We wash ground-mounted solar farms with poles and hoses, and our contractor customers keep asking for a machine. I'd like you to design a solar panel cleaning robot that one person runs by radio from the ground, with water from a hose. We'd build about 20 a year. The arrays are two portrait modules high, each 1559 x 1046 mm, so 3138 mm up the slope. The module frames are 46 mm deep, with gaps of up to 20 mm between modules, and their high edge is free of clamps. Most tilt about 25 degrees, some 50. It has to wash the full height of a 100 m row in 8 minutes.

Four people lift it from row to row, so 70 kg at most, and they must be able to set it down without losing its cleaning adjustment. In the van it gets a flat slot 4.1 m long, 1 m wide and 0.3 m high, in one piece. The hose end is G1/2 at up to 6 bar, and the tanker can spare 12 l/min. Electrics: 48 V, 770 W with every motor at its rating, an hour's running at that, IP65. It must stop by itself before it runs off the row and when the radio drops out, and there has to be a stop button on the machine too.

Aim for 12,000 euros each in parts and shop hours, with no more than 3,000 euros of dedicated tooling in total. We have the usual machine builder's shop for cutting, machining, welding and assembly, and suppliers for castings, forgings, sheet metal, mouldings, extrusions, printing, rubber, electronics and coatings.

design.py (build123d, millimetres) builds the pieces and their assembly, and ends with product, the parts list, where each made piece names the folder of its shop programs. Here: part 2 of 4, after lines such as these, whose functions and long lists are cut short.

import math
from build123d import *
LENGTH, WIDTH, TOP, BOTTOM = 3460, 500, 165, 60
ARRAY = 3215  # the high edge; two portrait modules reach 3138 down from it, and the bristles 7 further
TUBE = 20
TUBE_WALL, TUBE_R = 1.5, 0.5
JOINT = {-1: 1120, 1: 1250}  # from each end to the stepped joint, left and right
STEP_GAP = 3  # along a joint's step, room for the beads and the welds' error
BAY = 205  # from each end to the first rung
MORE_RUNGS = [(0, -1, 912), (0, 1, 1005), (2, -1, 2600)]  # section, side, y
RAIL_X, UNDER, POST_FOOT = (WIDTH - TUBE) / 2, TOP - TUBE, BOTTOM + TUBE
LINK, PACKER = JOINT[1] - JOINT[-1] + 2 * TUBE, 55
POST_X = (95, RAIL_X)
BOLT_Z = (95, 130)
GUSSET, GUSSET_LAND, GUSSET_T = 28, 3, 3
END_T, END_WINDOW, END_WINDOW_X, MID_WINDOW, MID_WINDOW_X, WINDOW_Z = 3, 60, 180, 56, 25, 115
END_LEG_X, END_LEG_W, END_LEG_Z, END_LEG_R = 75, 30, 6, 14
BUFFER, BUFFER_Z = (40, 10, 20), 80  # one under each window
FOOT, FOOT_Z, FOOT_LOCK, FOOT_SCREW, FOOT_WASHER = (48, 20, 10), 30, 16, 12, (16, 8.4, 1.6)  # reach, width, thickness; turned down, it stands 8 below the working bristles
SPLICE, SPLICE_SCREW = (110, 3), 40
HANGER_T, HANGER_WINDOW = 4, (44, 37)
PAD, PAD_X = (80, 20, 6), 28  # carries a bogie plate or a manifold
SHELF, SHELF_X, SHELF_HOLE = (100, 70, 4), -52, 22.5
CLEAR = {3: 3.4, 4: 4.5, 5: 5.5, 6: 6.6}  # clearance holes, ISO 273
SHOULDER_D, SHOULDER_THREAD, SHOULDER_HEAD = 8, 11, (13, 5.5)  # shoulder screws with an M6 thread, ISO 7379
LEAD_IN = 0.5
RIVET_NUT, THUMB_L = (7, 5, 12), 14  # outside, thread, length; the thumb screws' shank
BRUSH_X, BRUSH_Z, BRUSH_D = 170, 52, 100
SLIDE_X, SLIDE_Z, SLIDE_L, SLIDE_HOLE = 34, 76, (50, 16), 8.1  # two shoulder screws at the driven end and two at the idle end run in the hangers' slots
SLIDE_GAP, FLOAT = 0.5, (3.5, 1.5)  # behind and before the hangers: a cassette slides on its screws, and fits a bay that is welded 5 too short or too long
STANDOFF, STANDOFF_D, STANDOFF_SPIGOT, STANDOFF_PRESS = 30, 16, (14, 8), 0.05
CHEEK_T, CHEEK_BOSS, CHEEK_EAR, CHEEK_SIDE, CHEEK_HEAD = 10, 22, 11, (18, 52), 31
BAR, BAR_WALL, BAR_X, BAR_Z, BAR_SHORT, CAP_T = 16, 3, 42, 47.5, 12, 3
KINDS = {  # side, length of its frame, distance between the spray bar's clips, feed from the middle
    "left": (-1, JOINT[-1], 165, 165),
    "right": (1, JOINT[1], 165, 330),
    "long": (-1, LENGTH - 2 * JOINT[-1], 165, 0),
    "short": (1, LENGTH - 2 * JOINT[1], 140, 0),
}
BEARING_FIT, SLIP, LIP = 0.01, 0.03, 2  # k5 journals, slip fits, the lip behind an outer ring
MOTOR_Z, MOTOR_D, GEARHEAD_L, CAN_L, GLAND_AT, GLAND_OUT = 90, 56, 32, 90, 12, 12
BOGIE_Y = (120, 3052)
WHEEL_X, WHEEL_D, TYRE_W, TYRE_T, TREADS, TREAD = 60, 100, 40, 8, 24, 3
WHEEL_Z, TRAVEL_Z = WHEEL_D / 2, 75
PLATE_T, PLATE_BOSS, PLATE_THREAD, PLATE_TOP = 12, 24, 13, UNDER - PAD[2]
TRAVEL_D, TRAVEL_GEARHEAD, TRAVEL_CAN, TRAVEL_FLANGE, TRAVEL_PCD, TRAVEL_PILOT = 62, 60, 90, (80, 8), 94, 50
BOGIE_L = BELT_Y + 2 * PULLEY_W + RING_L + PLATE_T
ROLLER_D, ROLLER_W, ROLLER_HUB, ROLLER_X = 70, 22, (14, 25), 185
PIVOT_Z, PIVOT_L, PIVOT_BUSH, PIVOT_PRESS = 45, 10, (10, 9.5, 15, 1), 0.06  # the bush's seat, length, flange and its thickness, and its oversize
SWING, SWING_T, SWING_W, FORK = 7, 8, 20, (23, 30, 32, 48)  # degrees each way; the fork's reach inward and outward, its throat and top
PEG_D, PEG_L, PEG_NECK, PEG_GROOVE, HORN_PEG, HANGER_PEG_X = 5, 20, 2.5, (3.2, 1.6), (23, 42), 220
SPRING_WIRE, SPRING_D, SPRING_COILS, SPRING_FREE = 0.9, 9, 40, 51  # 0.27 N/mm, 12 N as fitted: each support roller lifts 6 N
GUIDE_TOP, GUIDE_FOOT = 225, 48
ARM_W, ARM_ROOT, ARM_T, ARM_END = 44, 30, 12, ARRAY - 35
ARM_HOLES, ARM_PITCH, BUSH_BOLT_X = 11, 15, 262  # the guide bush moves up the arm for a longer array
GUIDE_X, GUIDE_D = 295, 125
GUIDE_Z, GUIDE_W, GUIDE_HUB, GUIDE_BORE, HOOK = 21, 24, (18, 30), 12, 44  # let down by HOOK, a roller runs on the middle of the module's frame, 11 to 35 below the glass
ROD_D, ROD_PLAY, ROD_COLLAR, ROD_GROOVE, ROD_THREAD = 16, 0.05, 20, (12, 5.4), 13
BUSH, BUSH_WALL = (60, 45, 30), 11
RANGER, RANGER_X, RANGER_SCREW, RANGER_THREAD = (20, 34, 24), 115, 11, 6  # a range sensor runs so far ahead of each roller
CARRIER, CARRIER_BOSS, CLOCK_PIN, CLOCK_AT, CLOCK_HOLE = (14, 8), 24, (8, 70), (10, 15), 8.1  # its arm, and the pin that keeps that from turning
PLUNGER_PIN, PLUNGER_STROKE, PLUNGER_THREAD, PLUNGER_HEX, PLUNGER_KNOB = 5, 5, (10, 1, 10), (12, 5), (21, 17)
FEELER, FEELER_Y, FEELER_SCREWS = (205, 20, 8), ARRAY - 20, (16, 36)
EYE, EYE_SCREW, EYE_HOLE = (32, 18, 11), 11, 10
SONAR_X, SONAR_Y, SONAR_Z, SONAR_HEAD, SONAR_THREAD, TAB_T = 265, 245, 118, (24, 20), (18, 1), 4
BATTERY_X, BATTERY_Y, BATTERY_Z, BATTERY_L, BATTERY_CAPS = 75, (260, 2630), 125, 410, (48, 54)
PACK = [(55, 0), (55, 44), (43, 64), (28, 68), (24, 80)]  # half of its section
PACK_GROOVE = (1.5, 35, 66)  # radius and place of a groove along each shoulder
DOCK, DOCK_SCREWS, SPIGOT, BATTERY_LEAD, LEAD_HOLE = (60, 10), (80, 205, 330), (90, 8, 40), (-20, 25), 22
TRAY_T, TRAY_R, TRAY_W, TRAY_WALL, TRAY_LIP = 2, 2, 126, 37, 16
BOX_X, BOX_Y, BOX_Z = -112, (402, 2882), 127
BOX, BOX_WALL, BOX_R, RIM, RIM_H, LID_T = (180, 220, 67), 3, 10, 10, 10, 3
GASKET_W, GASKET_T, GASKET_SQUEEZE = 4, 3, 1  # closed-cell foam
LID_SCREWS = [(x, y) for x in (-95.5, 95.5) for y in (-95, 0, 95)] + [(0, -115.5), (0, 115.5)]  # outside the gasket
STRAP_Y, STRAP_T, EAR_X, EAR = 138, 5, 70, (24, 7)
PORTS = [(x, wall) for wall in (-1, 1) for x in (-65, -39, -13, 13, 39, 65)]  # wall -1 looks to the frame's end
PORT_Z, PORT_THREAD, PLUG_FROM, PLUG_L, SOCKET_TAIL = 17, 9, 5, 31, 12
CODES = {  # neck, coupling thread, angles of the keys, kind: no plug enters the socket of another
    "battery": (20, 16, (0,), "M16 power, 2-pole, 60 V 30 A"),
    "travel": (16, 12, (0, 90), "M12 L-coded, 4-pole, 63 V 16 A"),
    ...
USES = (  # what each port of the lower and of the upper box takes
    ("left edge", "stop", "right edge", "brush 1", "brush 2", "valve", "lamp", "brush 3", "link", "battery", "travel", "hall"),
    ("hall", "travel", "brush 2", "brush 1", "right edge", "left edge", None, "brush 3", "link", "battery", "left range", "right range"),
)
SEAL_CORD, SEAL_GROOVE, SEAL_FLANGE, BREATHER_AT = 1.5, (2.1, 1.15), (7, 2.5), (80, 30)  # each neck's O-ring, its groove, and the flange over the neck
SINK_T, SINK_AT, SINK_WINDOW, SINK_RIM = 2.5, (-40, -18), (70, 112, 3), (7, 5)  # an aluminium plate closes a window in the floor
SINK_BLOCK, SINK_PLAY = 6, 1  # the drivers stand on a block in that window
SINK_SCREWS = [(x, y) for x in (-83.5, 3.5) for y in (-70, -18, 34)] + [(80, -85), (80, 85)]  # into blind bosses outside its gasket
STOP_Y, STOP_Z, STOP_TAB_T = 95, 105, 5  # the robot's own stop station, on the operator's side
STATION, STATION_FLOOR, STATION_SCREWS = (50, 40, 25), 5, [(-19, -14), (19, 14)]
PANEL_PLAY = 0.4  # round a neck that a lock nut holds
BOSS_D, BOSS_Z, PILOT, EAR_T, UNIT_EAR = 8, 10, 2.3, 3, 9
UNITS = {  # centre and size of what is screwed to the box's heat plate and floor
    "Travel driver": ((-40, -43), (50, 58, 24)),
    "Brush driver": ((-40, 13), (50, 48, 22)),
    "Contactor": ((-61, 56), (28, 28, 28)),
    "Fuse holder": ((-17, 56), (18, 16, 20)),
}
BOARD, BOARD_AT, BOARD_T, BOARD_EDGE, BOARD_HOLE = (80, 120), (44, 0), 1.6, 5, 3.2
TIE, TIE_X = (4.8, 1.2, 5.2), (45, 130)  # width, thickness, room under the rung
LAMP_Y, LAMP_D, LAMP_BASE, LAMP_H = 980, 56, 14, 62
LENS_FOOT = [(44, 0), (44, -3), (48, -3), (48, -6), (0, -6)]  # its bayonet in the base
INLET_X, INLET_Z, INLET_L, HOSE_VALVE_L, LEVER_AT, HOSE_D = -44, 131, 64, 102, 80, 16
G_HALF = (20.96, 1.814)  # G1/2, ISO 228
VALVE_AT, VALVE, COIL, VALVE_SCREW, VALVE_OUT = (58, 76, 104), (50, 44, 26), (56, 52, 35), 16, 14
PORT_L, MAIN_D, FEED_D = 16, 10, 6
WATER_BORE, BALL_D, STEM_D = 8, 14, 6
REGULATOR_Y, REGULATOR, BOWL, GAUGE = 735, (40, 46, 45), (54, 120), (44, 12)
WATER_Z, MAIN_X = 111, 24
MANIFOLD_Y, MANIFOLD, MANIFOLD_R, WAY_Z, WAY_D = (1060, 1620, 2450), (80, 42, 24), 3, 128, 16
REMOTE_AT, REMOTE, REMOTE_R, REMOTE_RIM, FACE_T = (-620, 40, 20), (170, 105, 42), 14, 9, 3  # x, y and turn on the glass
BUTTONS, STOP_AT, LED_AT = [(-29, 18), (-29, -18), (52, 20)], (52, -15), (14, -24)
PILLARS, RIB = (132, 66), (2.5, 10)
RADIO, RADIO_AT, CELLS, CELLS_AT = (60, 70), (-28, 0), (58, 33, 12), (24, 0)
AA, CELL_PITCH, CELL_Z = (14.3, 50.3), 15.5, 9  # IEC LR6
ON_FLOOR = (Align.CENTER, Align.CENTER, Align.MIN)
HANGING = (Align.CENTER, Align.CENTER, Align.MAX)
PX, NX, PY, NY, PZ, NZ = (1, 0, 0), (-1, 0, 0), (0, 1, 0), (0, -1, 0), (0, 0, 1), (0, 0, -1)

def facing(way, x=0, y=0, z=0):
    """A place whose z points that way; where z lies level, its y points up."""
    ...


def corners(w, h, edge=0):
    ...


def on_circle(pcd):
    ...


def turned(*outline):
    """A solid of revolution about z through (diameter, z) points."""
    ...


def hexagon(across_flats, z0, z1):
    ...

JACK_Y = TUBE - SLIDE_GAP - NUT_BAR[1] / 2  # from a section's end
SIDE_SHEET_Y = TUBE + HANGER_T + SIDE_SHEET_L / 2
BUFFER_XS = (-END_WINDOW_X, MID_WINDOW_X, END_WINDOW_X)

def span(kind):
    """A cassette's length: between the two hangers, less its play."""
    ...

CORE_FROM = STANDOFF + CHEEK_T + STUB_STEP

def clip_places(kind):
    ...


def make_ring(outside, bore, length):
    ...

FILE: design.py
def make_roller(d, width, hub):
    """Bought: the tyre of an idle roller, on its bearings' outer rings."""
    half, bore = width / 2, hub[0] + 0.1
    return turned((bore, 4 - half), (d - 26, 4 - half), (d - 22, -half), (d - 6, -half), (d, 3 - half),
                  (d, half - 3), (d - 6, half), (d - 22, half), (d - 26, half - 4), (bore, half - 4))


def make_roller_hub(bore, hub):
    """The roller's inner rings and their sleeve."""
    return turned((bore, -hub[1] / 2), (hub[0], -hub[1] / 2), (hub[0], hub[1] / 2), (bore, hub[1] / 2))


SWING_END = (ROLLER_X - POST_X[0], ROLLER_D / 2 - PIVOT_Z)


def make_support_arm():
    """Swings under a joint's inner post, with a support roller at its end. Its fork meets the post at both ends of the swing."""
    inward, outward, throat, top = FORK
    with BuildPart() as arm:
        with BuildSketch():
            SlotCenterPoint([v / 2 for v in SWING_END], (0, 0), SWING_W)
            Polygon((0, 0), (SWING_W, 0), (outward, throat), (outward, top), (-inward, top), (-inward, throat), (-SWING_W / 2, 0), align=None)
            with Locations(Rot(0, 0, -SWING), Rot(0, 0, SWING)), Locations((0, throat)):
                Rectangle(TUBE, top, align=(Align.CENTER, Align.MIN), mode=Mode.SUBTRACT)
            for at, d in (((0, 0), PIVOT_BUSH[0]), (SWING_END, 6), (HORN_PEG, PEG_D)):
                with Locations(at):
                    Circle(d / 2, mode=Mode.SUBTRACT)
        extrude(amount=SWING_T)
    return arm.part


def make_pivot_bush():
    d, length, flange, t = PIVOT_BUSH
    return turned((SHOULDER_D + SLIP, 0), (flange, 0), (flange, t), (d + PIVOT_PRESS, t), (d + PIVOT_PRESS, length), (SHOULDER_D + SLIP, length))


def make_spring_peg():
    """Bought: a grooved pin with a neck for the spring's eye."""
    d, (low, high) = PEG_GROOVE[0], (PEG_L - PEG_NECK + s * PEG_GROOVE[1] / 2 for s in (-1, 1))
    return turned((0, 0), (PEG_D - 1, 0), (PEG_D, LEAD_IN), (PEG_D, low), (d, low), (d, high), (PEG_D, high), (PEG_D, PEG_L), (0, PEG_L))


SPRING_FITTED = round(math.hypot(HANGER_PEG_X - POST_X[0] - HORN_PEG[0], HANGER_T + PIVOT_BUSH[3]) - PEG_D, 1)


def make_support_spring():
    """Hooked on two pegs; it pulls."""
    return make_ring(SPRING_D, SPRING_D - 2 * SPRING_WIRE, SPRING_FITTED)


# ================================================================ guide legs
GUIDE_Y = ARRAY + GUIDE_D / 2
ARM_L = LENGTH + END_T + TUBE - ARM_END
ARM_X = RAIL_X - TUBE / 2
GUIDE_HOLES = [z - GUIDE_FOOT for z in BOLT_Z]
EYE_AT = FEELER[0] - EYE[0] / 2
ARM_ROW = [(BUSH_BOLT_X - ARM_X, GUIDE_Y - ARM_END + (k - 1) * ARM_PITCH) for k in range(ARM_HOLES)]
BUSH_BOLTS, BUSH_SIDE = [(BUSH_BOLT_X - GUIDE_X, s * ARM_PITCH) for s in (-1, 1)], ROD_D / 2 + BUSH_WALL


def make_guide_post():
    """Bolted to a corner of the upper end plate; the arm is welded to its foot."""
    with BuildPart() as post:
        Box(TUBE, TUBE, GUIDE_TOP - GUIDE_FOOT, align=ON_FLOOR)
        with Locations(*[facing(PY, 0, TUBE / 2, z) for z in GUIDE_HOLES]):
            Hole(CLEAR[6] / 2)
    return post.part


def make_guide_arm():
    """Reaches back from the post to the array's high edge; the bush is bolted onto two of its row of holes."""
    with BuildPart() as arm:
        with BuildSketch() as outline:
            Polygon((0, 0), (ARM_W, 0), (ARM_W, ARM_ROW[-1][1] + ARM_PITCH), (ARM_ROOT, ARM_L), (0, ARM_L), align=None)
            fillet(outline.vertices().group_by(Axis.Y)[0], 4)
            fillet(outline.vertices().group_by(Axis.Y)[-1], 1)
            with Locations(*ARM_ROW):
                Circle(6 / 2, mode=Mode.SUBTRACT)
            with Locations(*[(x, FEELER_Y - ARM_END) for x in FEELER_SCREWS]):
                Circle(4 / 2, mode=Mode.SUBTRACT)
        extrude(amount=ARM_T)
    return arm.part


def make_guide_bush():
    """Lies on the arm, and holds the rod beside it; the plunger enters from +x."""
    with BuildPart() as bush:
        with Locations((BUSH_SIDE, 0, 0)):
            Box(*BUSH, align=(Align.MAX, Align.CENTER, Align.MIN))
        with Locations((0, 0, BUSH[2])):
            CounterSinkHole(ROD_D / 2, ROD_D / 2 + LEAD_IN, counter_sink_angle=90)
            with Locations(*BUSH_BOLTS):
                Hole(CLEAR[6] / 2)
            with Locations(CLOCK_AT):
                Hole(CLOCK_HOLE / 2)
        with Locations(facing(PX, BUSH_SIDE, 0, BUSH[2] / 2)):
            Hole(PLUNGER_THREAD[0] / 2, BUSH_SIDE)
    return bush.part


ROD_FOOT = GUIDE_Z + GUIDE_HUB[1] / 2 + CARRIER[1]
ROD_SEAT = GUIDE_FOOT - ROD_FOOT
ROD_L, ROD_GROOVES = ROD_SEAT + BUSH[2] + HOOK, [ROD_SEAT + BUSH[2] / 2 + z for z in (0, HOOK)]


def rod_outline():
    """z = 0 is the shoulder that the roller's hub clamps the sensor's carrier against."""
    rod, spigot, end = ROD_D - ROD_PLAY, GUIDE_BORE - ROD_PLAY, 0.3 - GUIDE_HUB[1] - CARRIER[1]
    return [(spigot - 0.6, end), (spigot, end + 0.3), (spigot, 0), (ROD_COLLAR, 0), (ROD_COLLAR, ROD_SEAT), (rod, ROD_SEAT), (rod, ROD_L - 1), (rod - 2, ROD_L)]


def make_guide_rod():
    """As it falls onto its washer, the plunger snaps into the upper groove and locks the roller below the glass. The lower groove holds it up while the robot is wheeled about."""
    outline = rod_outline()
    with BuildPart() as rod:
        add(turned((0, outline[0][1]), *outline, (0, outline[-1][1])))
        with Locations(*[(0, 0, z - ROD_GROOVE[1] / 2) for z in ROD_GROOVES]):
            add(make_ring(ROD_COLLAR, *ROD_GROOVE), mode=Mode.SUBTRACT)
        with Locations(facing(NZ, z=outline[0][1]), Pos(0, 0, ROD_L)):
            Hole(5 / 2, ROD_THREAD)
            Hole(4.2 / 2, ROD_THREAD + 3)
    return rod.part


RANGER_SCREWS = [(0, s * RANGER_SCREW) for s in (-1, 1)]


def make_sensor_carrier():
    """Goes down with the guide rod, and holds a range sensor ahead of the roller; its pin slides in the guide bush."""
    width, t = CARRIER
    with BuildPart() as carrier:
        with BuildSketch():
            SlotCenterPoint([v / 2 for v in CLOCK_AT], (0, 0), CARRIER_BOSS)
            Rectangle(RANGER_X, width, align=(Align.MIN, Align.CENTER))
            Circle(GUIDE_BORE / 2, mode=Mode.SUBTRACT)
            with Locations(CLOCK_AT):
                Circle(CLOCK_PIN[0] / 2, mode=Mode.SUBTRACT)
            with Locations((RANGER_X, 0)):
                RectangleRounded(*RANGER[:2], 3)
                with Locations(*RANGER_SCREWS):
                    Circle(CLEAR[3] / 2, mode=Mode.SUBTRACT)
        extrude(amount=t)
    return carrier.part


def make_range_sensor():
    """Bought. It hangs under z = 0 and looks along -y at the modules' frames: it has no echo with its rod up or past the row's end, and the two sensors differ when the robot skews."""
    with BuildPart() as sensor:
        with BuildSketch():
            RectangleRounded(*RANGER[:2], 3)
        extrude(amount=-RANGER[2])
        with Locations(*RANGER_SCREWS):
            Hole(3 / 2, RANGER_THREAD)
        with Locations(facing(NY, 0, -RANGER[1] / 2, -RANGER[2] / 2)):
            Hole(12 / 2, 1)
    return sensor.part


def make_plunger():
    """Bought: the body of a spring-loaded index plunger."""
    d, _, length = PLUNGER_THREAD
    with BuildPart() as body:
        Cylinder(d / 2, length, align=HANGING)
        add(hexagon(PLUNGER_HEX[0], 0, PLUNGER_HEX[1]))
        Hole((PLUNGER_PIN + 0.05) / 2)
    return body.part


def make_plunger_pin():
    (d, h), tip, foot = PLUNGER_KNOB, ROD_GROOVE[0] / 2 - BUSH_SIDE + 0.1, PLUNGER_HEX[1]
    return turned((0, tip), (PLUNGER_PIN, tip), (PLUNGER_PIN, foot), (11, foot), (11, foot + 8), (d, foot + 11), (d, foot + h - 2), (d - 6, foot + h), (0, foot + h))


def make_sensor_arm():
    with BuildPart() as arm:
        with BuildSketch():
            RectangleRounded(*FEELER[:2], 4, align=(Align.MIN, Align.CENTER))
            with Locations(*[(x, 0) for x in FEELER_SCREWS]):
                Circle(CLEAR[4] / 2, mode=Mode.SUBTRACT)
            with Locations((EYE_AT, 0)):
                Circle(EYE_HOLE / 2, mode=Mode.SUBTRACT)  # the sensor looks down through it
                with Locations((-EYE_SCREW, 0), (EYE_SCREW, 0)):
                    Circle(3 / 2, mode=Mode.SUBTRACT)
        extrude(amount=FEELER[2])
    return arm.part


def make_optical_sensor():
    with BuildPart() as sensor:
        with BuildSketch():
            RectangleRounded(*EYE[:2], 2)
            with Locations((-EYE_SCREW, 0), (EYE_SCREW, 0)):
                Circle(CLEAR[3] / 2, mode=Mode.SUBTRACT)
        extrude(amount=EYE[2])
        Cylinder(4, 2, align=HANGING)
    return sensor.part


def make_ultrasonic_sensor():
    d, h = SONAR_HEAD
    return turned((0, -21), (14, -21), (14, -22), (18, -22), (18, 0), (d, 0), (d, h - 3), (d - 6, h), (0, h))


# ================================================================ batteries, boxes, beacon
def pack_section(grow=0):
    with BuildSketch(Plane.XZ) as section:
        Polygon(*[(x + grow, z + grow * bool(z)) for x, z in PACK], *[(-x - grow, z + grow * bool(z)) for x, z in PACK[::-1]], align=None)
        fillet(section.vertices(), 6)
    return section.sketch


def pack_spigots():
    """The ends of the pack reach into the caps."""
    return Pos(0, -SPIGOT[1], SPIGOT[1]) * Box(SPIGOT[0], BATTERY_L - sum(BATTERY_CAPS) + 2 * SPIGOT[1], SPIGOT[2], align=(Align.CENTER, Align.MIN, Align.MIN), mode=Mode.PRIVATE)


def make_battery_pack():
    with BuildPart() as pack:
        extrude(pack_section(), amount=BATTERY_L - sum(BATTERY_CAPS), dir=PY)
        with Locations(*[facing(PY, s * PACK_GROOVE[1], 0, PACK_GROOVE[2]) for s in (-1, 1)]):
            Cylinder(PACK_GROOVE[0], BATTERY_L, align=ON_FLOOR, mode=Mode.SUBTRACT)
        add(pack_spigots())
    return pack.part


def make_battery_dock():
    """A rail with a cap at each end: the lower holds the contacts, the upper the grip and the key switch."""
    head = BATTERY_L - BATTERY_CAPS[1] / 2
    with BuildPart() as dock:
        for y, length, way in ((0, BATTERY_CAPS[0], PY), (BATTERY_L, BATTERY_CAPS[1], NY)):
            extrude(Pos(0, y, DOCK[1]) * pack_section(1), amount=length, dir=way)
        faces = dock.faces().sort_by(Axis.Y)
        chamfer(faces[0].edges() + faces[-1].edges(), 4)
        Box(DOCK[0], BATTERY_L, DOCK[1], align=(Align.CENTER, Align.MIN, Align.MIN))
        add(Pos(0, BATTERY_CAPS[0], DOCK[1]) * pack_spigots(), mode=Mode.SUBTRACT)
        with Locations((0, head, DOCK[1] + PACK[-1][1])):
            Box(36, 22, 24, mode=Mode.SUBTRACT)
        with Locations(facing(PX, PACK[0][0], head, DOCK[1] + 28)):
            Cylinder(9, 5, align=ON_FLOOR)
        with Locations(*[facing(NZ, 0, y, 0) for y in DOCK_SCREWS]):
            Hole(5 / 2, DOCK[1] - 1)
    return dock.part


def make_grommet():
    """Bought, split: pushed into the tray from below once the battery's plug has passed."""
    bore, seat_d, lip = BATTERY_LEAD_D + 1, LEAD_HOLE + 0.4, -TRAY_T - 1.5
    return turned((bore, 0), (seat_d, 0), (seat_d, -TRAY_T), (LEAD_HOLE + 4, -TRAY_T), (LEAD_HOLE + 4, lip), (bore, lip))


def make_cable_tie():
    """Bought: round a rung and the leads under it."""
    width, t, room = TIE
    with BuildPart() as tie:
        with BuildSketch():
            with Locations((0, -room / 2)):
                RectangleRounded(TUBE + 2 * t, TUBE + room + 2 * t, TUBE_R + t)
                RectangleRounded(TUBE, TUBE + room, TUBE_R, mode=Mode.SUBTRACT)
            with Locations((TUBE / 2, 0)):
                Rectangle(4 * t, 6 * t, align=(Align.MIN, Align.CENTER))
        extrude(amount=width / 2, both=True)
    return tie.part


def unit_screws(name):
    (x, y), size = UNITS[name]
    return [(x + s * (size[0] + UNIT_EAR) / 2, y) for s in (-1, 1)]


BOARD_SCREWS = [(BOARD_AT[0] + x, BOARD_AT[1] + y) for x, y in corners(*BOARD, BOARD_EDGE)]
UNIT_Z = {name: SINK_BLOCK if name.endswith("driver") else BOSS_Z for name in UNITS}
DRIVER_SCREWS, UNIT_SCREWS = ([p for name in UNITS if UNIT_Z[name] == z for p in unit_screws(name)] for z in (SINK_BLOCK, BOSS_Z))
PORT_PLACES = [facing((0, s, 0), x, s * BOX[1] / 2, PORT_Z) for x, s in PORTS]
BREATHER = facing(NX, -BOX[0] / 2, *BREATHER_AT)
EAR_SCREWS = corners(2 * EAR_X, 2 * STRAP_Y)
EAR_Z, GASKET_Z = TOP + STRAP_T - BOX_Z, BOX[2] - GASKET_T + GASKET_SQUEEZE


def rim_outline():
    with BuildSketch() as rim:
        RectangleRounded(BOX[0] + 2 * RIM, BOX[1] + 2 * RIM, BOX_R + RIM / 2)
    return rim.sketch


def opening(grow=0):
    with BuildSketch() as inside:
        RectangleRounded(BOX[0] - 2 * (BOX_WALL - grow), BOX[1] - 2 * (BOX_WALL - grow), BOX_R - BOX_WALL + grow)
    return inside.sketch


def sink_window(grow=0):
    with BuildSketch() as window:
        with Locations(SINK_AT):
            RectangleRounded(SINK_WINDOW[0] + 2 * grow, SINK_WINDOW[1] + 2 * grow, SINK_WINDOW[2] + grow)
    return window.sketch


def code(use):
    """The connector's coding for what a port takes."""
    return {"left edge": "sensor", "valve": "output", "lamp": "output", "brush 1": "brush", "brush 2": "brush", "brush 3": "brush"}.get(use, use)


def neck(use):
    return CODES[code(use) or "travel"][0]


def make_box():
    """It hangs by four ears from two straps; its end walls take twelve sockets. The lid seats on the rim and the heat plate under the floor, each over a gasket's rebate."""
    w, l, h = BOX
    with BuildPart() as box:
        with BuildSketch():
            RectangleRounded(w, l, BOX_R)
        extrude(amount=h)
        extrude(Pos(0, 0, h) * rim_outline(), amount=RIM_H, dir=NZ)
        with BuildSketch(Plane.XY.offset(EAR_Z)):
            with Locations((-EAR_X, 0), (EAR_X, 0)):
                RectangleRounded(EAR[0], 2 * STRAP_Y + TUBE, 6)
            with Locations(*EAR_SCREWS):
                Circle(CLEAR[4] / 2, mode=Mode.SUBTRACT)
        extrude(amount=EAR[1])
        extrude(Pos(0, 0, BOX_WALL) * opening(), amount=h, dir=PZ, mode=Mode.SUBTRACT)
        extrude(Pos(0, 0, GASKET_Z) * opening(GASKET_W + 0.3), amount=h, dir=PZ, mode=Mode.SUBTRACT)
        for place, use in zip([*PORT_PLACES, BREATHER], [*USES[0], None]):
            with Locations(place):
                Hole((neck(use) + PANEL_PLAY) / 2, BOX_WALL + 1)  # for M16 or M20 x 1.5
        extrude(sink_window(SINK_RIM[0]), amount=SINK_RIM[1], dir=PZ)
        with Locations(*SINK_SCREWS):
            Cylinder(BOSS_D / 2, BOSS_Z - 0.5, align=ON_FLOOR)
            Cylinder(PILOT / 2, BOSS_Z - 2, align=ON_FLOOR, mode=Mode.SUBTRACT)
        extrude(sink_window(), amount=BOSS_Z, dir=PZ, mode=Mode.SUBTRACT)
        extrude(sink_window(GASKET_W + 0.3), amount=GASKET_T - GASKET_SQUEEZE, dir=PZ, mode=Mode.SUBTRACT)
        with Locations(*[(x, y, BOSS_Z) for x, y in BOARD_SCREWS + UNIT_SCREWS]):
            Cylinder(BOSS_D / 2, BOSS_Z - BOX_WALL, align=HANGING)
            Hole(PILOT / 2, BOSS_Z - 1.5)
        with Locations(*[(x, y, h) for x, y in LID_SCREWS]):
            Hole(5 / 2, RIM_H - 1.5)
    return box.part


def make_gasket(around):
    with BuildPart() as gasket:
        with BuildSketch():
            add(around(GASKET_W))
            add(around(), mode=Mode.SUBTRACT)
        extrude(amount=GASKET_T)
    return gasket.part


def make_heat_plate():
    """No hole passes it inside its gasket. It lies in the shade over the wet hood, and sheds the drivers' 11 W at about 16 K."""
    with BuildPart() as plate:
        with BuildSketch():
            RectangleRounded(*BOX[:2], BOX_R)
            with Locations(*SINK_SCREWS):
                Circle(CLEAR[3] / 2, mode=Mode.SUBTRACT)
        extrude(amount=SINK_T)
    return plate.part


def make_heat_block():
    """Bonded to the heat plate's dry side with thermal epoxy; both drivers are screwed down on it with heat paste."""
    with BuildPart() as block:
        extrude(sink_window(-SINK_PLAY), amount=SINK_BLOCK, dir=PZ)
        with Locations(*DRIVER_SCREWS):
            Hole(3 / 2)
    return block.part


def make_lid():
    with BuildPart() as lid:
        extrude(rim_outline(), amount=LID_T, dir=PZ)
        with Locations(*[(x, y, LID_T) for x, y in LID_SCREWS]):
            Hole(CLEAR[4] / 2)
    return lid.part


STRAP_L, STRAP_X = RAIL_X + TUBE, -RAIL_X / 2


def make_strap():
    with BuildPart() as strap:
        with BuildSketch():
            RectangleRounded(STRAP_L, TUBE, 3)
            with Locations((-RAIL_X / 2, 0), (RAIL_X / 2, 0)):
                Circle(CLEAR[5] / 2, mode=Mode.SUBTRACT)
            with Locations(*[(BOX_X - STRAP_X + x, 0) for x in (-EAR_X, EAR_X)]):
                Circle(4 / 2, mode=Mode.SUBTRACT)
        extrude(amount=STRAP_T)
    return strap.part


def make_unit(size, ribs=0):
    """Bought: a potted module with an ear at each end."""
    with BuildPart() as unit:
        with BuildSketch():
            RectangleRounded(size[0] + 2 * UNIT_EAR, 12, 3)
            with Locations(*[(s * (size[0] + UNIT_EAR) / 2, 0) for s in (-1, 1)]):
                Circle(BOARD_HOLE / 2, mode=Mode.SUBTRACT)
        extrude(amount=EAR_T)
        Box(*size, align=ON_FLOOR)
        if ribs:
            with Locations((0, 0, size[2])), GridLocations(0, 5, 1, ribs):
                Box(size[0], 2.5, 10, mode=Mode.SUBTRACT)
    return unit.part


def make_board(size):
    with BuildPart() as board:
        with BuildSketch():
            Rectangle(*size)
            with Locations(*corners(*size, BOARD_EDGE)):
                Circle(BOARD_HOLE / 2, mode=Mode.SUBTRACT)
        extrude(amount=BOARD_T)
    return board.part


def sealed_neck(d):
    """A threaded neck under a flange, with the groove for its O-ring."""
    groove, (width, depth), flange = d + 1, SEAL_GROOVE, d + SEAL_FLANGE[0]
    return turned((0, -PORT_THREAD), (d, -PORT_THREAD), (d, 0), (groove, 0), (groove, depth), (groove + 2 * width, depth), (groove + 2 * width, 0), (flange, 0), (flange, SEAL_FLANGE[1]), (0, SEAL_FLANGE[1]))


def make_neck_seal(d):
    with BuildPart() as ring:
        Torus((d + 1 + SEAL_CORD) / 2, SEAL_CORD / 2)
    return ring.part


def key_places(kind):
    return [Rot(0, 0, angle) * Pos(0, CODES[kind][1] / 2 - 2) for angle in CODES[kind][2]]


def make_socket(kind):
    d, thread = CODES[kind][:2]
    with BuildPart() as socket:
        add(sealed_neck(d))
        add(turned((0, -SOCKET_TAIL), (d - 6, -SOCKET_TAIL), (d - 6, 0), (thread, 0), (thread, PLUG_FROM + 8), (thread - 4, PLUG_FROM + 8), (thread - 4, PLUG_FROM), (0, PLUG_FROM)))
        add(hexagon(d + 2, SEAL_FLANGE[1], PLUG_FROM - 0.5))
        with Locations((0, 0, PLUG_FROM)), Locations(*key_places(kind)):
            Box(1, 2, 8, align=ON_FLOOR)
    return socket.part


def make_plug(kind):
    d = CODES[kind][1]
    with BuildPart() as plug:
        Cylinder(d / 2 - 2.1, 8, align=ON_FLOOR)
        with Locations(*key_places(kind)):
            Box(1.2, 2.2, 8, align=ON_FLOOR, mode=Mode.SUBTRACT)
        add(turned((d, 0), (d + 3, 0), (d + 3, 12), (d + 1, 12), (d + 1, 22), (d - 3, PLUG_L), (0, PLUG_L), (0, 8), (d, 8)))
    return plug.part


def make_port_cap(height):
    """Bought: a blank, or with a membrane under its head a breather."""
    with BuildPart() as cap:
        add(sealed_neck(neck(None)))
        add(hexagon(neck(None) + 2, SEAL_FLANGE[1], height))
    return cap.part


def make_beacon_base():
    return turned((0, -16), (22, -16), (22, 0), (LAMP_D, 0), (LAMP_D, LAMP_BASE), *[(d, z + LAMP_BASE) for d, z in LENS_FOOT])

def make_beacon_lens():
    with BuildPart() as lens:
        Cylinder(LAMP_D / 2 - 1, LAMP_H - LAMP_BASE, align=ON_FLOOR)
        fillet(lens.faces().sort_by(Axis.Z)[-1].edges(), 14)
        add(turned((0, 0), *LENS_FOOT))
    return lens.part


def make_stop_station():
    """Bought: a stop switch in a sealed case, with its gland toward -x; the two screws' wells lie outside its seal."""
    w, l, h = STATION
    with BuildPart() as station:
        with BuildSketch():
            RectangleRounded(w, l, 4)
        extrude(amount=h)
        chamfer(station.faces().sort_by(Axis.Z)[-1].edges(), 1)
        with Locations((0, 0, h)):
            Cylinder(20 / 2, 8, align=ON_FLOOR)
            with Locations(*STATION_SCREWS):
                CounterBoreHole(CLEAR[4] / 2, 8 / 2, h - STATION_FLOOR)
        with Locations(facing(NX, -w / 2, 0, h / 2)):
            add(hexagon(12, 0, GLAND_OUT))
    return station.part


# ================================================================ water
def make_inlet_union():
    """Brass bulkhead union: G1/2 outside, a 10 mm push-in port inside."""
    with BuildPart() as union:
        add(turned((0, -24), (14, -24), (14, -16), (16, -16), (16, 0), (19, 0), (19, 24), (21, 24), (21, 40), (18, 40), (18, INLET_L - 12), (G_HALF[0], INLET_L - 12), (G_HALF[0], INLET_L), (0, INLET_L)))
        add(hexagon(22, 0, 9))
        Hole(WATER_BORE / 2)
    return union.part


def make_hose_valve():
    """Ball valve with a G1/2 socket and the hose's ferrule."""
    with BuildPart() as valve:
        add(turned((G_HALF[0], 0), (24, 0), (24, 14), (17, 17), (17, 56), (19, 56), (19, HOSE_VALVE_L), (WATER_BORE, HOSE_VALVE_L), (WATER_BORE, 12), (G_HALF[0], 12)))
        with Locations(facing(NY, 0, 0, LEVER_AT)):
            add(turned((0, 6), (12, 6), (12, 15), (0, 15)))
            Sphere(BALL_D / 2 + 0.05, mode=Mode.SUBTRACT)
            Cylinder(STEM_D / 2 + 0.05, 15, align=ON_FLOOR, mode=Mode.SUBTRACT)
    return valve.part


def make_valve_lever():
    """Lever, stem and ball; the lever lies along the bore."""
    with BuildPart() as lever:
        with BuildSketch(Plane.XY.offset(15.2)):
            SlotOverall(40, 12, rotation=90)
        extrude(amount=12)
        Cylinder(STEM_D / 2, 16, align=ON_FLOOR)
        Sphere(BALL_D / 2)
        Cylinder(WATER_BORE / 2, 2 * BALL_D, rotation=(90, 0, 0), mode=Mode.SUBTRACT)
    return lever.part


def push_in(tube, length):
    """A push-in port along z, with its release collar."""
    d = tube + 6
    return turned((tube - 2, 0), (d, 0), (d, length - 4), (d - 3, length - 4), (d - 3, length - 2), (d, length - 2), (d, length), (tube - 2, length))


VALVE_PORT, VALVE_THREAD = VALVE[2] / 2, 7.5


def make_valve_body():
    with BuildPart() as body:
        Box(*VALVE, align=ON_FLOOR)
        fillet(body.edges().filter_by(Axis.Z), 3)
        add(facing(NX, -VALVE[0] / 2, 0, VALVE_PORT) * push_in(MAIN_D, PORT_L))
        add(facing(PY, VALVE_OUT, VALVE[1] / 2, VALVE_PORT) * push_in(MAIN_D, PORT_L))
        with Locations(facing(NZ, -VALVE_SCREW), facing(NZ, VALVE_SCREW)):
            Hole(4 / 2, VALVE_THREAD)
        with Locations((VALVE_OUT, 0, VALVE_PORT)):
            Sphere(WATER_BORE / 2 + 0.5, mode=Mode.SUBTRACT)
            with Locations(facing(NX), facing(PY)):
                Cylinder(WATER_BORE / 2 - 0.5, VALVE[0], align=ON_FLOOR, mode=Mode.SUBTRACT)
    return body.part


def make_valve_coil():
    with BuildPart() as coil:
        Box(*COIL, align=ON_FLOOR)
        fillet(coil.edges().filter_by(Axis.Z), 6)
        chamfer(coil.faces().sort_by(Axis.Z)[-1].edges(), 3)
        with Locations((0, 0, COIL[2])):
            Box(COIL[0] - 22, COIL[1] - 22, 2, mode=Mode.SUBTRACT)
    return coil.part


REGULATOR_PORT = WATER_Z - (UNDER - SHELF[2])
NECK_H = 14


def make_regulator():
    """Pressure regulator with an in-line filter bowl; z = 0 bears under the shelf."""
    with BuildPart() as regulator:
        Box(*REGULATOR, align=HANGING)
        fillet(regulator.edges().filter_by(Axis.Z), 5)
        Cylinder(22 / 2, NECK_H, align=ON_FLOOR)
        add(facing(PY, 0, REGULATOR[1] / 2, REGULATOR_PORT) * turned((0, 0), (28, 0), (28, 14), (BOWL[0], 14), (BOWL[0], 34), (BOWL[0] - 4, 34), (BOWL[0] - 4, BOWL[1] - 10), (BOWL[0] - 24, BOWL[1]), (0, BOWL[1])))
        add(facing(NY, 0, -REGULATOR[1] / 2, REGULATOR_PORT) * push_in(MAIN_D, PORT_L))
        add(facing(PY, 0, REGULATOR[1] / 2 + BOWL[1], REGULATOR_PORT) * push_in(MAIN_D, PORT_L))
        with Locations(facing(PY, 0, 0, REGULATOR_PORT)):
            Hole(WATER_BORE / 2 - 0.5)
        with Locations((0, 0, NECK_H)):
            Hole(10 / 2, 10)
    return regulator.part


def make_gauge():
    d, h = GAUGE
    return turned((0, -8), (10, -8), (10, 0), (14, 0), (14, 3), (d, 3), (d, h + 3), (d - 4, h + 3), (d - 4, h + 2), (0, h + 2))


MANIFOLD_MAIN, MANIFOLD_WAY, FEED_THREAD = (MAIN_X, WATER_Z - PLATE_TOP), (0, WAY_Z - PLATE_TOP), 9


def make_manifold():
    """The main passes through it and feeds a spray bar on each side; its top hole guides the link cable, and passes its plug."""
    w, h, t = MANIFOLD
    with BuildPart() as block:
        with BuildSketch():
            RectangleRounded(w, h, MANIFOLD_R, align=(Align.CENTER, Align.MAX))
            with Locations(MANIFOLD_MAIN):
                Circle(10 / 2, mode=Mode.SUBTRACT)  # M10 x 1
            with Locations(MANIFOLD_WAY):
                Circle(WAY_D / 2, mode=Mode.SUBTRACT)
        extrude(amount=t)
        with Locations(*[facing((s, 0, 0), s * w / 2, MANIFOLD_MAIN[1], t / 2) for s in (-1, 1)]):
            Hole(6 / 2, FEED_THREAD)
            Hole(5 / 2, w)
        with Locations(*[facing(PY, x, 0, t / 2) for x in (-PAD_X, PAD_X)]):
            Hole(5 / 2, PLATE_THREAD)
            Hole(4.2 / 2, PLATE_THREAD + 3)
    return block.part


def make_fitting(tube, stem):
    """Straight push-in fitting, with a thread of its tube's size."""
    with BuildPart() as fitting:
        add(push_in(tube, PORT_L))
        add(hexagon(tube + 7, 0, 5))
        Cylinder(tube / 2, stem, align=HANGING)
        Hole(tube / 2 - 1.2)
    return fitting.part


def make_blanking_plug():
    with BuildPart() as plug:
        add(hexagon(14, 0, 5))
        Cylinder(10 / 2, 7, align=HANGING)
    return plug.part


# ================================================================ hand-held control box
REMOTE_SCREWS = corners(*PILLARS)
RADIO_SCREWS = [(RADIO_AT[0] + x, RADIO_AT[1] + y) for x, y in corners(*RADIO, BOARD_EDGE)]
CELL_SCREWS = [(CELLS_AT[0], CELLS_AT[1] + s * (CELLS[0] + UNIT_EAR) / 2) for s in (-1, 1)]
FACE = (REMOTE[0] - 2 * REMOTE_RIM, REMOTE[1] - 2 * REMOTE_RIM, REMOTE_R - REMOTE_RIM)
FACE_OPENING, LEDGE_DEPTH = (FACE[0] - 2 * GASKET_W, FACE[1] - 2 * GASKET_W, 2), FACE_T + GASKET_T - GASKET_SQUEEZE
LUG_AT = (-REMOTE[0] / 2 - 8, 0, 10)


def make_remote_case():
    w, l, h = REMOTE
    with BuildPart() as case:
        with BuildSketch():
            RectangleRounded(w, l, REMOTE_R)
        extrude(amount=h)
        fillet(case.edges().filter_by(Plane.XY), 4)
        with BuildSketch(Plane.XY.offset(BOX_WALL)):
            RectangleRounded(w - 2 * BOX_WALL, l - 2 * BOX_WALL, REMOTE_R - BOX_WALL)
        extrude(amount=h - BOX_WALL - 3 * FACE_T, mode=Mode.SUBTRACT)
        with BuildSketch(Plane.XY.offset(h)):
            RectangleRounded(FACE[0] + 0.6, FACE[1] + 0.6, FACE[2])
        extrude(amount=-LEDGE_DEPTH, mode=Mode.SUBTRACT)
        with BuildSketch(Plane.XY.offset(h)):
            RectangleRounded(*FACE_OPENING)
        extrude(amount=-3 * FACE_T, mode=Mode.SUBTRACT)
        with BuildSketch(Plane.XZ):  # the strap's eye
            with Locations((LUG_AT[0], LUG_AT[2])):
                Circle(8)
                Rectangle(9, 12, align=(Align.MIN, Align.CENTER))
                Circle(4.5, mode=Mode.SUBTRACT)
        extrude(amount=3, both=True)
        with Locations(*[(x, y, BOSS_Z) for x, y in RADIO_SCREWS + CELL_SCREWS]):
            Cylinder(BOSS_D / 2, BOSS_Z - BOX_WALL, align=HANGING)
            Hole(PILOT / 2, BOSS_Z - 1.5)
        with Locations(*[(x, y, BOSS_Z) for x, y in REMOTE_SCREWS]):
            Cylinder(11 / 2, BOSS_Z - BOX_WALL, align=HANGING)
        with Locations(*[facing(NZ, x, y) for x, y in REMOTE_SCREWS]):
            CounterBoreHole(CLEAR[3] / 2, 6.5 / 2, BOSS_Z - EAR_T, BOSS_Z)
    return case.part


def make_remote_gasket():
    with BuildPart() as gasket:
        with BuildSketch():
            RectangleRounded(*FACE)
            RectangleRounded(*FACE_OPENING, mode=Mode.SUBTRACT)
        extrude(amount=GASKET_T)
    return gasket.part


def make_remote_face():
    """z = 0 is its outer face; four pillars reach down to the screws, and two ribs bear a blow on the stop button."""
    reach = REMOTE[2] - BOSS_Z
    with BuildPart() as face:
        with BuildSketch():
            RectangleRounded(*FACE)
            with Locations(*BUTTONS):
                Circle((12 + PANEL_PLAY) / 2, mode=Mode.SUBTRACT)
            with Locations(STOP_AT):
                Circle((16 + PANEL_PLAY) / 2, mode=Mode.SUBTRACT)
            with Locations(LED_AT):
                Circle(3.1 / 2, mode=Mode.SUBTRACT)
        extrude(amount=-FACE_T)
        with Locations((0, 0, -FACE_T)), GridLocations(0, PILLARS[1], 1, 2):
            Box(PILLARS[0], *RIB, align=HANGING)
        with Locations(*[facing(NZ, x, y, -reach) for x, y in REMOTE_SCREWS]):
            Cylinder(BOSS_D / 2, reach - FACE_T, align=HANGING)
            Hole(PILOT / 2, 9)
    return face.part


SWITCH_TAIL, LED_LEG, LEG_PITCH = 14, 4, 2.54


CELL_SEATS = [facing((s, 0, 0), -s * AA[1] / 2, s * CELL_PITCH / 2, CELL_Z) for s in (-1, 1)]


def make_cell_holder():
    """Bought: its troughs reach past the cells' middle, and its end walls carry the contacts."""
    with BuildPart() as holder:
        add(make_unit(CELLS))
        with Locations(*CELL_SEATS):
            Cylinder(AA[0] / 2 + 0.15, AA[1], align=ON_FLOOR, mode=Mode.SUBTRACT)
    return holder.part


def make_cell():
    d, length = AA
    return turned((0, 0), (d - 0.8, 0), (d, 0.5), (d, length - 1.7), (d - 0.8, length - 1.2), (5.1, length - 1.2), (5.1, length), (0, length))


def make_button():
    return turned((0, -SWITCH_TAIL), (10, -SWITCH_TAIL), (10, -8), (12, -8), (12, 0), (16, 0), (15, 3), (10, 3), (10, 6), (8, 7), (0, 7))


def make_stop_body():
    return turned((0, -SWITCH_TAIL), (14, -SWITCH_TAIL), (14, -8), (16, -8), (16, 0), (20, 0), (20, 8), (0, 8))


def make_stop_head():
    return turned((0, 8), (16, 8), (16, 11), (30, 12), (30, 17), (24, 20), (0, 22))


def make_led():
    with BuildPart() as led:
        add(turned((0, 0), (3.8, 0), (3.8, 1), (3, 1), (3, 3.66), (0, 3.66)))
        with Locations((0, 0, 3.66)):
            Sphere(1.5)
        with GridLocations(LEG_PITCH, 0, 2, 1):
            Box(0.5, 0.5, LED_LEG, align=HANGING)
    return led.part


# ================================================================ standard parts
def shank(d, length):
    return (0, -length), (0.8 * d, -length), (d, 0.1 * d - length), (d, 0)


def make_cap_screw(d, length):
    """ISO 4762."""
    head, key = {3: (5.5, 2.5), 4: (7, 3), 5: (8.5, 4), 6: (10, 5)}[d]
    with BuildPart() as screw:
        add(turned(*shank(d, length), (head, 0), (head, 0.9 * d), (0.9 * head, d), (0, d)))
        add(hexagon(key, 0.45 * d, d), mode=Mode.SUBTRACT)
    return screw.part


def make_button_screw(d, length):
    """ISO 7380."""
    head, key, h = {4: (7.6, 2.5, 2.2), 5: (9.5, 3, 2.75), 6: (10.5, 4, 3.3)}[d]
    with BuildPart() as screw:
        add(turned(*shank(d, length), (head, 0), (head, 0.15 * h), (0.9 * head, 0.4 * h), (0.5 * head, h), (0, h)))
        add(hexagon(key, 0.4 * h, h), mode=Mode.SUBTRACT)
    return screw.part


def make_set_screw():
    with BuildPart() as screw:
        add(turned(*shank(4, 6), (0, 0)))
        add(hexagon(2, -2.3, 0), mode=Mode.SUBTRACT)
    return screw.part


def make_tapping_screw(d=2.9, length=9.5):
    head, h = {2.9: (5.5, 2.4), 3.5: (6.6, 2.9)}[d]
    with BuildPart() as screw:
        add(turned((0, -length), (0.2 * d, -length), (d, 0.8 * d - length), (d, 0), (head, 0), (head, h - 1), (0.65 * head, h), (0, h)))
        with Locations((0, 0, h)):
            Box(3, 0.7, 2.6, mode=Mode.SUBTRACT)
            Box(0.7, 3, 2.6, mode=Mode.SUBTRACT)
    return screw.part


def make_hex_screw(d, length):
    """ISO 4017."""
    across_flats, h = {4: (7, 2.8), 6: (10, 4)}[d]
    with BuildPart() as screw:
        add(turned(*shank(d, length), (0, 0)))
        add(hexagon(across_flats, 0, h))
    return screw.part


def make_shoulder_screw(length):
    """ISO 7379; z = 0 is the shoulder's seat."""
    d, (head, h) = SHOULDER_D - SLIP, SHOULDER_HEAD
    with BuildPart() as screw:
        add(turned(*shank(6, SHOULDER_THREAD), (d, 0), (d, length), (head, length), (head, length + h - LEAD_IN), (head - 1, length + h), (0, length + h)))
        add(hexagon(4, length + h - 3.3, length + h), mode=Mode.SUBTRACT)
    return screw.part


def make_dowel(d, length):
    """ISO 2338."""
    return turned((0, 0), (0.8 * d, 0), (d, 0.1 * d), (d, length - 0.1 * d), (0.8 * d, length), (0, length))


def make_lock_nut(d):
    """ISO 7040."""
    across_flats, h, top = {5: (8, 4.7, 6.2), 6: (10, 5.2, 7)}[d]
    with BuildPart() as nut:
        add(hexagon(across_flats, 0, h))
        add(turned((0, h), (0.94 * across_flats, h), (0.8 * across_flats, top), (0, top)))
        Hole(d / 2)
    return nut.part


def make_nut(d, across_flats, h):
    with BuildPart() as nut:
        add(hexagon(across_flats, 0, h))
        Hole(d / 2)
    return nut.part


def make_thumb_screw():
    with BuildPart() as screw:
        add(turned(*shank(5, THUMB_L), (11, 0), (11, 6), (20, 8), (20, 15), (17, 17), (0, 17)))
        with PolarLocations(11.5, 6):
            Cylinder(3, 20, align=ON_FLOOR, mode=Mode.SUBTRACT)
    return screw.part


def make_sleeve(outside, bore, length):
    """An insert or rivet nut, sunk flush."""
    return turned((bore, 0), (outside, 0), (outside, -length), (bore, -length))


def raceway(d, width, play=0):
    return [(d + play, 0), (d + play, width / 4), (d + play - width / 8, width / 2), (d + play, 3 * width / 4), (d + play, width)]


def make_inner_ring(bore, outside, width, ring):
    return turned((bore, 0), *raceway(ring, width), (bore, width))


def make_outer_ring(bore, outside, width, ring):
    return turned((outside - 0.6, 0), (outside, 0.3), (outside, width - 0.3), (outside - 0.6, width), *raceway(ring, width, 0.1)[::-1])


# ================================================================ where everything stands
SIDES, SECTIONS = (-1, 1), ("lower", "middle", "upper")


def ends(section, side):
    return (0, JOINT[side], LENGTH - JOINT[side], LENGTH)[section:section + 2]


# section, side, the y of a section's end, the way into the section
BULKHEADS = [(k, s, y, way) for k in range(3) for s in SIDES for y, way in zip(ends(k, s), (1, -1))]
OUTER_ENDS = [b for b in BULKHEADS if b[2] in (0, LENGTH)]
JOINT_ENDS = [b for b in BULKHEADS if b not in OUTER_ENDS]
MIDDLE_ENDS = [b for b in JOINT_ENDS if b[0] == 1]
AXLE_ENDS = [b for b in JOINT_ENDS if b[0] != 1]
STEP_ENDS = [b for b in MIDDLE_ENDS if b[1] < 0]
BAY_RUNGS = [(k, s, y + way * BAY, -way) for k, s, y, way in OUTER_ENDS]


def rail(section, x, z):
    return section, facing(PY, x, ends(section, -1 if x < 0 else 1)[0], z)


def foot_rail(section, side):
    """It starts at a joint, and its drilled wall looks outward."""
    way = 1 if section else -1
    return section, Location(Plane((side * RAIL_X, ends(section, side)[way < 0], LOW), x_dir=(0, 0, side * way), z_dir=(0, way, 0)))


def hanger(section, side, y, way):
    return section, facing((0, -side, 0), side * BRUSH_X, y + way * (TUBE + HANGER_T / 2) + side * HANGER_T / 2, POST_FOOT)


def end_rung(section, side, y, way, gap=0):
    """Its jack screw's hole lies toward the hanger."""
    return section, facing((side, 0, 0), side * (TUBE / 2 + gap), y + way * TUBE / 2, HIGH) * Rot(0, 0, 90 - 90 * side * way)


def gusset(section, x, y, toward_x, toward_y):
    return section, Location((x, y, TOP - GUSSET_T), {(1, 1): 0, (-1, 1): 90, (-1, -1): 180, (1, -1): 270}[toward_x, toward_y])


def posts(bulkheads):
    return [(k, Pos(s * x, y + way * TUBE / 2, POST_FOOT)) for k, s, y, way in bulkheads for x in POST_X]


HIGH, LOW, INSIDE = TOP - TUBE / 2, BOTTOM + TUBE / 2, RAIL_X - TUBE / 2
BOGIE_PADS = [(2 * k, Location((0, y + d, PLATE_TOP), turn)) for k, y in enumerate(BOGIE_Y) for d, turn in ((PLATE_T / 2, 180), (BOGIE_L - PLATE_T / 2, 0))]
PADS = BOGIE_PADS + [(k, Pos(0, y, PLATE_TOP)) for k, y in enumerate(MANIFOLD_Y)]
CORNERS = [(k, s, y + way * TUBE, way) for k, s, y, way in JOINT_ENDS] + [(k, s, y + way * TUBE / 2, way) for k, s, y, way in BAY_RUNGS]
FRAME = {  # the welded members: section and place of each copy
    "Lower centre rail": [rail(0, 0, HIGH)],
    "Upper centre rail": [rail(2, 0, HIGH)],
    "Lower box rail": [rail(0, -RAIL_X, HIGH)],
    "Upper box rail": [rail(2, -RAIL_X, HIGH)],
    "Right rail": [rail(k, RAIL_X, HIGH) for k in (0, 2)],
    "Long rail": [rail(1, -RAIL_X, HIGH)],
    "Short rail": [rail(1, 0, HIGH), rail(1, RAIL_X, HIGH)],
    "Left rail": [foot_rail(k, -1) for k in (0, 2)],
    "Right foot rail": [foot_rail(k, 1) for k in (0, 2)],
    "Long foot rail": [foot_rail(1, -1)],
    "Short foot rail": [foot_rail(1, 1)],
    "Rung": [(k, facing((s, 0, 0), s * TUBE / 2, y, HIGH)) for k, s, y, *_ in BAY_RUNGS + MORE_RUNGS],
    "End rung": [end_rung(*b) for b in BULKHEADS if b not in STEP_ENDS],
    "Step rung": [end_rung(*b, STEP_GAP) for b in STEP_ENDS],
    "Link": [(k, facing((0, way, 0), -TUBE - STEP_GAP, y + way * TUBE, HIGH)) for k, _, y, way in STEP_ENDS],
    "Packer": [(k, facing(NX, -TUBE / 2, y + way * (TUBE + LINK - PACKER / 2), HIGH)) for k, _, y, way in STEP_ENDS],
    "Strut": [(k, Pos(s * RAIL_X, y, POST_FOOT)) for k, s, y, _ in BAY_RUNGS],
    "Tapped post": posts(OUTER_ENDS + AXLE_ENDS),
    "Plain post": posts(MIDDLE_ENDS),
    "End hanger": [hanger(*b) for b in OUTER_ENDS + MIDDLE_ENDS],
    "Joint hanger": [hanger(*b) for b in AXLE_ENDS],
    "Gusset": [gusset(k, s * INSIDE, y, -s, way) for k, s, y, way in CORNERS] + [gusset(k, s * TUBE / 2, y, s, way) for k, s, y, way in CORNERS if (k, s) != (1, -1)],
    "Bogie pad": BOGIE_PADS,
    "Pad": PADS[len(BOGIE_PADS):],
    "Shelf": [(0, Pos(SHELF_X, y, UNDER - SHELF[2])) for y in (REGULATOR_Y, LAMP_Y)],
    "Valve shelf": [(0, Pos(*VALVE_AT[:2], VALVE_AT[2] - SHELF[2]))],
    "Battery tray": [(2 * k, Pos(TUBE / 2, y, BATTERY_Z - TRAY_T)) for k, y in enumerate(BATTERY_Y)],
    "Sensor tab": [(0, Pos(s * SONAR_X, SONAR_Y, SONAR_Z)) for s in SIDES],
    "Side sheet": [(0, facing(PX, INSIDE, SIDE_SHEET_Y, POST_FOOT))],
    "Stop tab": [(0, facing(NX, -INSIDE, SIDE_SHEET_Y, POST_FOOT))],
}


class Cassette:
    """One brush with its hood and motor. place: on the brush's axis at the driven hanger, y toward the idle end."""

    def __init__(self, section, side, kind):
        self.section, self.side, self.kind, self.span = section, side, kind, span(kind)
        self.name, self.way = f"{SECTIONS[section]} {'left' if side < 0 else 'right'}", 1 if section == 0 else -1
        y = ends(section, side)[self.way < 0] + self.way * (TUBE + HANGER_T + FLOAT[0])
        self.place = Location((side * BRUSH_X, y, BRUSH_Z), 0 if self.way > 0 else 180)
        self.hood = Pos(side * BRUSH_X, y + self.way * (self.span + STANDOFF) / 2, BRUSH_Z)
        self.bar = self.hood * Pos(side * BAR_X, 0, BAR_Z)
        self.elbow = self.bar * Location((0, KINDS[kind][3], BAR / 2), 0 if side < 0 else 180)
        self.clips = [self.bar * Pos(0, y) for y in clip_places(kind)]
        self.core = self.place * facing(PY, 0, CORE_FROM)
        self.motor = self.place * facing(NY, 0, STANDOFF + CHEEK_T, MOTOR_Z)
        self.can = self.motor * Rot(0, 0, 180 if side * self.way > 0 else 0)  # the gland points inboard
        self.stubs = [self.place * facing(NY, 0, STANDOFF + CHEEK_T), self.place * facing(PY, 0, self.span - CHEEK_T)]
        self.guard = self.place * facing(NY, 0, STANDOFF)
        self.slides = [self.place * facing(NY, 0, 0, SLIDE_Z), self.place * facing(PY, 0, self.span, SLIDE_Z)]
        self.nut_bars = [end * Pos(0, 0, play + HANGER_T + SLIDE_GAP) for end, play in zip(self.slides, FLOAT)]
        self.jacks = [Pos(side * BRUSH_X, end + way * JACK_Y) for end, way in list(zip(ends(section, side), (1, -1)))[::self.way]]


class Support:
    """A sprung roller in a joint. pivot: on the hanger's face, z toward the joint."""

    def __init__(self, section, side, y, way):
        self.name, face, out = f"{SECTIONS[section]} {'left' if side < 0 else 'right'} support", y + way * TUBE, (0, -way, 0)
        at = lambda x, z, off=0: facing(out, side * (POST_X[0] + x), face - way * off, PIVOT_Z + z)
        self.pivot, self.axle = at(0, 0), at(*SWING_END, PIVOT_BUSH[3] + SWING_T)
        self.arm = facing((0, -side, 0), side * POST_X[0], face - way * (PIVOT_BUSH[3] + SWING_T / 2) + side * SWING_T / 2, PIVOT_Z)
        self.roller = self.axle * Pos(0, 0, ROLLER_HUB[1] / 2)
        self.pegs = [at(HANGER_PEG_X - POST_X[0], HORN_PEG[1], -HANGER_T), at(*HORN_PEG, PIVOT_BUSH[3])]
        first, second = ((peg * Pos(0, 0, PEG_L - PEG_NECK)).position for peg in self.pegs)
        self.spring = Location(Plane((first + second) / 2, x_dir=PZ, z_dir=second - first)) * Pos(0, 0, -SPRING_FITTED / 2)


CASSETTES = [Cassette(k, s, kind) for k, kinds in enumerate((("left", "right"), ("long", "short"), ("left", "right"))) for s, kind in zip(SIDES, kinds)]
BOGIES = [Pos(0, y, WHEEL_Z) for y in BOGIE_Y]
AXLES = [bogie * facing(PY, s * WHEEL_X) for bogie in BOGIES for s in SIDES]
TRAVEL_MOTORS = [bogie * facing(NY, 0, BOGIE_L, TRAVEL_Z - WHEEL_Z) for bogie in BOGIES]
FLANGE_SCREWS = [motor * facing(NZ, x, y, -TRAVEL_FLANGE[1]) for motor in TRAVEL_MOTORS for x, y in on_circle(TRAVEL_PCD)]
BELT_CENTRES, BELT_TILT = math.hypot(WHEEL_X, TRAVEL_Z - WHEEL_Z), math.degrees(math.atan2(WHEEL_X, TRAVEL_Z - WHEEL_Z))
TRAVEL_GUARDS = [bogie * facing(NY, 0, BOGIE_L - PLATE_T) for bogie in BOGIES]
SUPPORTS = [Support(*b) for b in AXLE_ENDS]
GUIDES = [Location((s * GUIDE_X, GUIDE_Y, GUIDE_Z), 90 - 90 * s) for s in SIDES]  # x points outboard
BUSHES, ROD_TOPS = ([guide * Pos(0, 0, z - GUIDE_Z) for guide in GUIDES] for z in (GUIDE_FOOT, ROD_FOOT + ROD_L))
CARRIERS = [guide * Pos(0, 0, GUIDE_HUB[1] / 2) for guide in GUIDES]
RANGERS = [Pos((carrier * Pos(RANGER_X)).position) for carrier in CARRIERS]
END_PLATES = [facing(NY, 0, 0, BOTTOM), facing(PY, 0, LENGTH, BOTTOM)]
BUFFERS = [plate * Pos(x, BUFFER_Z - BOTTOM, END_T) for plate in END_PLATES for x in BUFFER_XS]
SPLICES = [facing((s, 0, 0), s * WIDTH / 2, y, LOW) for _, s, y, _ in AXLE_ENDS]
SPLICE_NUTS = [facing((s, 0, 0), s * WIDTH / 2, y + way * SPLICE_SCREW, LOW) for _, s, y, way in JOINT_ENDS]
FOOT_PLACES = [facing(PY, s * END_LEG_X, 0, FOOT_Z) for s in SIDES]
FOOT_PLAY = (FOOT_SCREW - FOOT[2] - FOOT_WASHER[2]) / 2
PLUNGERS = [bush * facing(PX, BUSH_SIDE, 0, BUSH[2] / 2) for bush in BUSHES] + [foot * Pos(0, FOOT_LOCK, FOOT_PLAY + FOOT[2]) for foot in FOOT_PLACES]
FEELERS = [Location((s * ARM_X, FEELER_Y, GUIDE_FOOT), 90 - 90 * s) for s in SIDES]
BATTERIES = [Pos(BATTERY_X, y, BATTERY_Z) for y in BATTERY_Y]
BOXES = [Location((BOX_X, y, BOX_Z), turn) for y, turn in zip(BOX_Y, (0, 180))]
SOCKETS = [(box * place, code(use)) for box, uses in zip(BOXES, USES) for place, use in zip(PORT_PLACES, uses)]
NECKS = [place for place, kind in SOCKETS if kind != "battery"] + [box * BREATHER for box in BOXES]
STRAP_YS = [y + d for y in BOX_Y for d in (-STRAP_Y, STRAP_Y)]
TIES = [facing(PX, x, y, HIGH) for y in (BAY, LENGTH - BAY) for x in TIE_X]
INLET = facing(NY, INLET_X, -END_T, INLET_Z)
HOSE_VALVE = INLET * Pos(0, 0, INLET_L - 12)
LEVER = HOSE_VALVE * facing(NY, 0, 0, LEVER_AT)
REGULATOR_AT = Pos(SHELF_X, REGULATOR_Y, UNDER - SHELF[2])
MAIN_PORTS = [facing((0, s, 0), MAIN_X, y + s * MANIFOLD[2] / 2, WATER_Z) for y in MANIFOLD_Y for s in SIDES]
FEED_PORTS = [facing((s, 0, 0), s * MANIFOLD[0] / 2, y, WATER_Z) for y in MANIFOLD_Y for s in SIDES]
HAND = Location((*REMOTE_AT[:2], 0), REMOTE_AT[2])
HAND_FACE, CELL_HOLDER = HAND * Pos(0, 0, REMOTE[2]), HAND * Location((*CELLS_AT, BOSS_Z), 90)
STOP_STATION = facing(NX, -INSIDE - STOP_TAB_T, STOP_Y, STOP_Z)
STOPS = [HAND_FACE * Pos(*STOP_AT), STOP_STATION * Pos(0, 0, STATION[2])]


def ports(kind):
    return [place for place, own in SOCKETS if own == kind]


# ================================================================ cables and tubes
def point(place, x=0, y=0, z=0):
    return tuple(round(v, 2) for v in (place * Pos(x, y, z)).position)


def lead(d, finish, *way):
    """A cable along straight runs with rounded corners. Each corner is a point on the frame, or (body, point)."""
    bodies, at = zip(*[(p[0], Vector(p[1])) if isinstance(p[0], str) else ("frame", Vector(p)) for p in way])
    runs = [b - a for a, b in zip(at, at[1:])]
    turns = [0, *[math.tan(math.radians(a.get_angle(b)) / 2) for a, b in zip(runs, runs[1:])], 0]
    room = [run.length / (turns[k] + turns[k + 1] or 1) for k, run in enumerate(runs)]
    stations = [(bodies[0], at[0], runs[0])]
    for k in range(1, len(runs)):
        reach = turns[k] * min(room[k - 1], room[k], 8 * d)
        stations += [(bodies[k], at[k] - runs[k - 1].normalized() * reach, runs[k - 1]), (bodies[k], at[k] + runs[k].normalized() * reach, runs[k])]
    stations = [a for k, a in enumerate(stations) if (a[1] - at[-1]).length > d and (k == 0 or (a[1] - stations[k - 1][1]).length > d)] + [(bodies[-1], at[-1], runs[-1])]
    return {"d": d, "finish": finish, "through": [[body, [round(v, 2) for v in p], [round(v, 3) for v in run.normalized()]] for body, p, run in stations]}


BLACK, BLUE, PALE = "black rubber", "#8fc0e6 plastic", "#d9dad6 plastic"
BATTERY_LEAD_D, POWER_D, MOTOR_LEAD_D, SIGNAL_D, CORE_WIRE_D, WIRE_D, FINE_D = 8, 7, 5, 4, 3.5, 2.5, 1.2
CHANNEL_X, CHANNEL_Z, LOW_Z = 95, 117, 94  # runs beside the hoods and under the trays
TIED_Z, LANE, CROSS_Z = UNDER - TIE[2] / 2, 5, 133  # runs under a rung, side by side and clear of the wheels; others cross below them


def plug(box, use, out=0):
    return point(SOCKETS[box * len(PORTS) + USES[box].index(use)][0], z=PLUG_FROM + PLUG_L + out)


def plugged(d, box, use, out, *way):
    """A lead that ends in its plug, which it meets straight from so far out."""
    return lead(d, BLACK, *way, plug(box, use, out), plug(box, use))


def from_motor(n, x):
    """From a brush motor's gland inboard to x; this first run moves with the cassette."""
    c = CASSETTES[n]
    gland = point(c.can, MOTOR_D / 2 + GLAND_OUT, 0, GLAND_AT - GEARHEAD_L - CAN_L)
    return [(f"{c.name} cassette", p) for p in (gland, (x, *gland[1:]))]
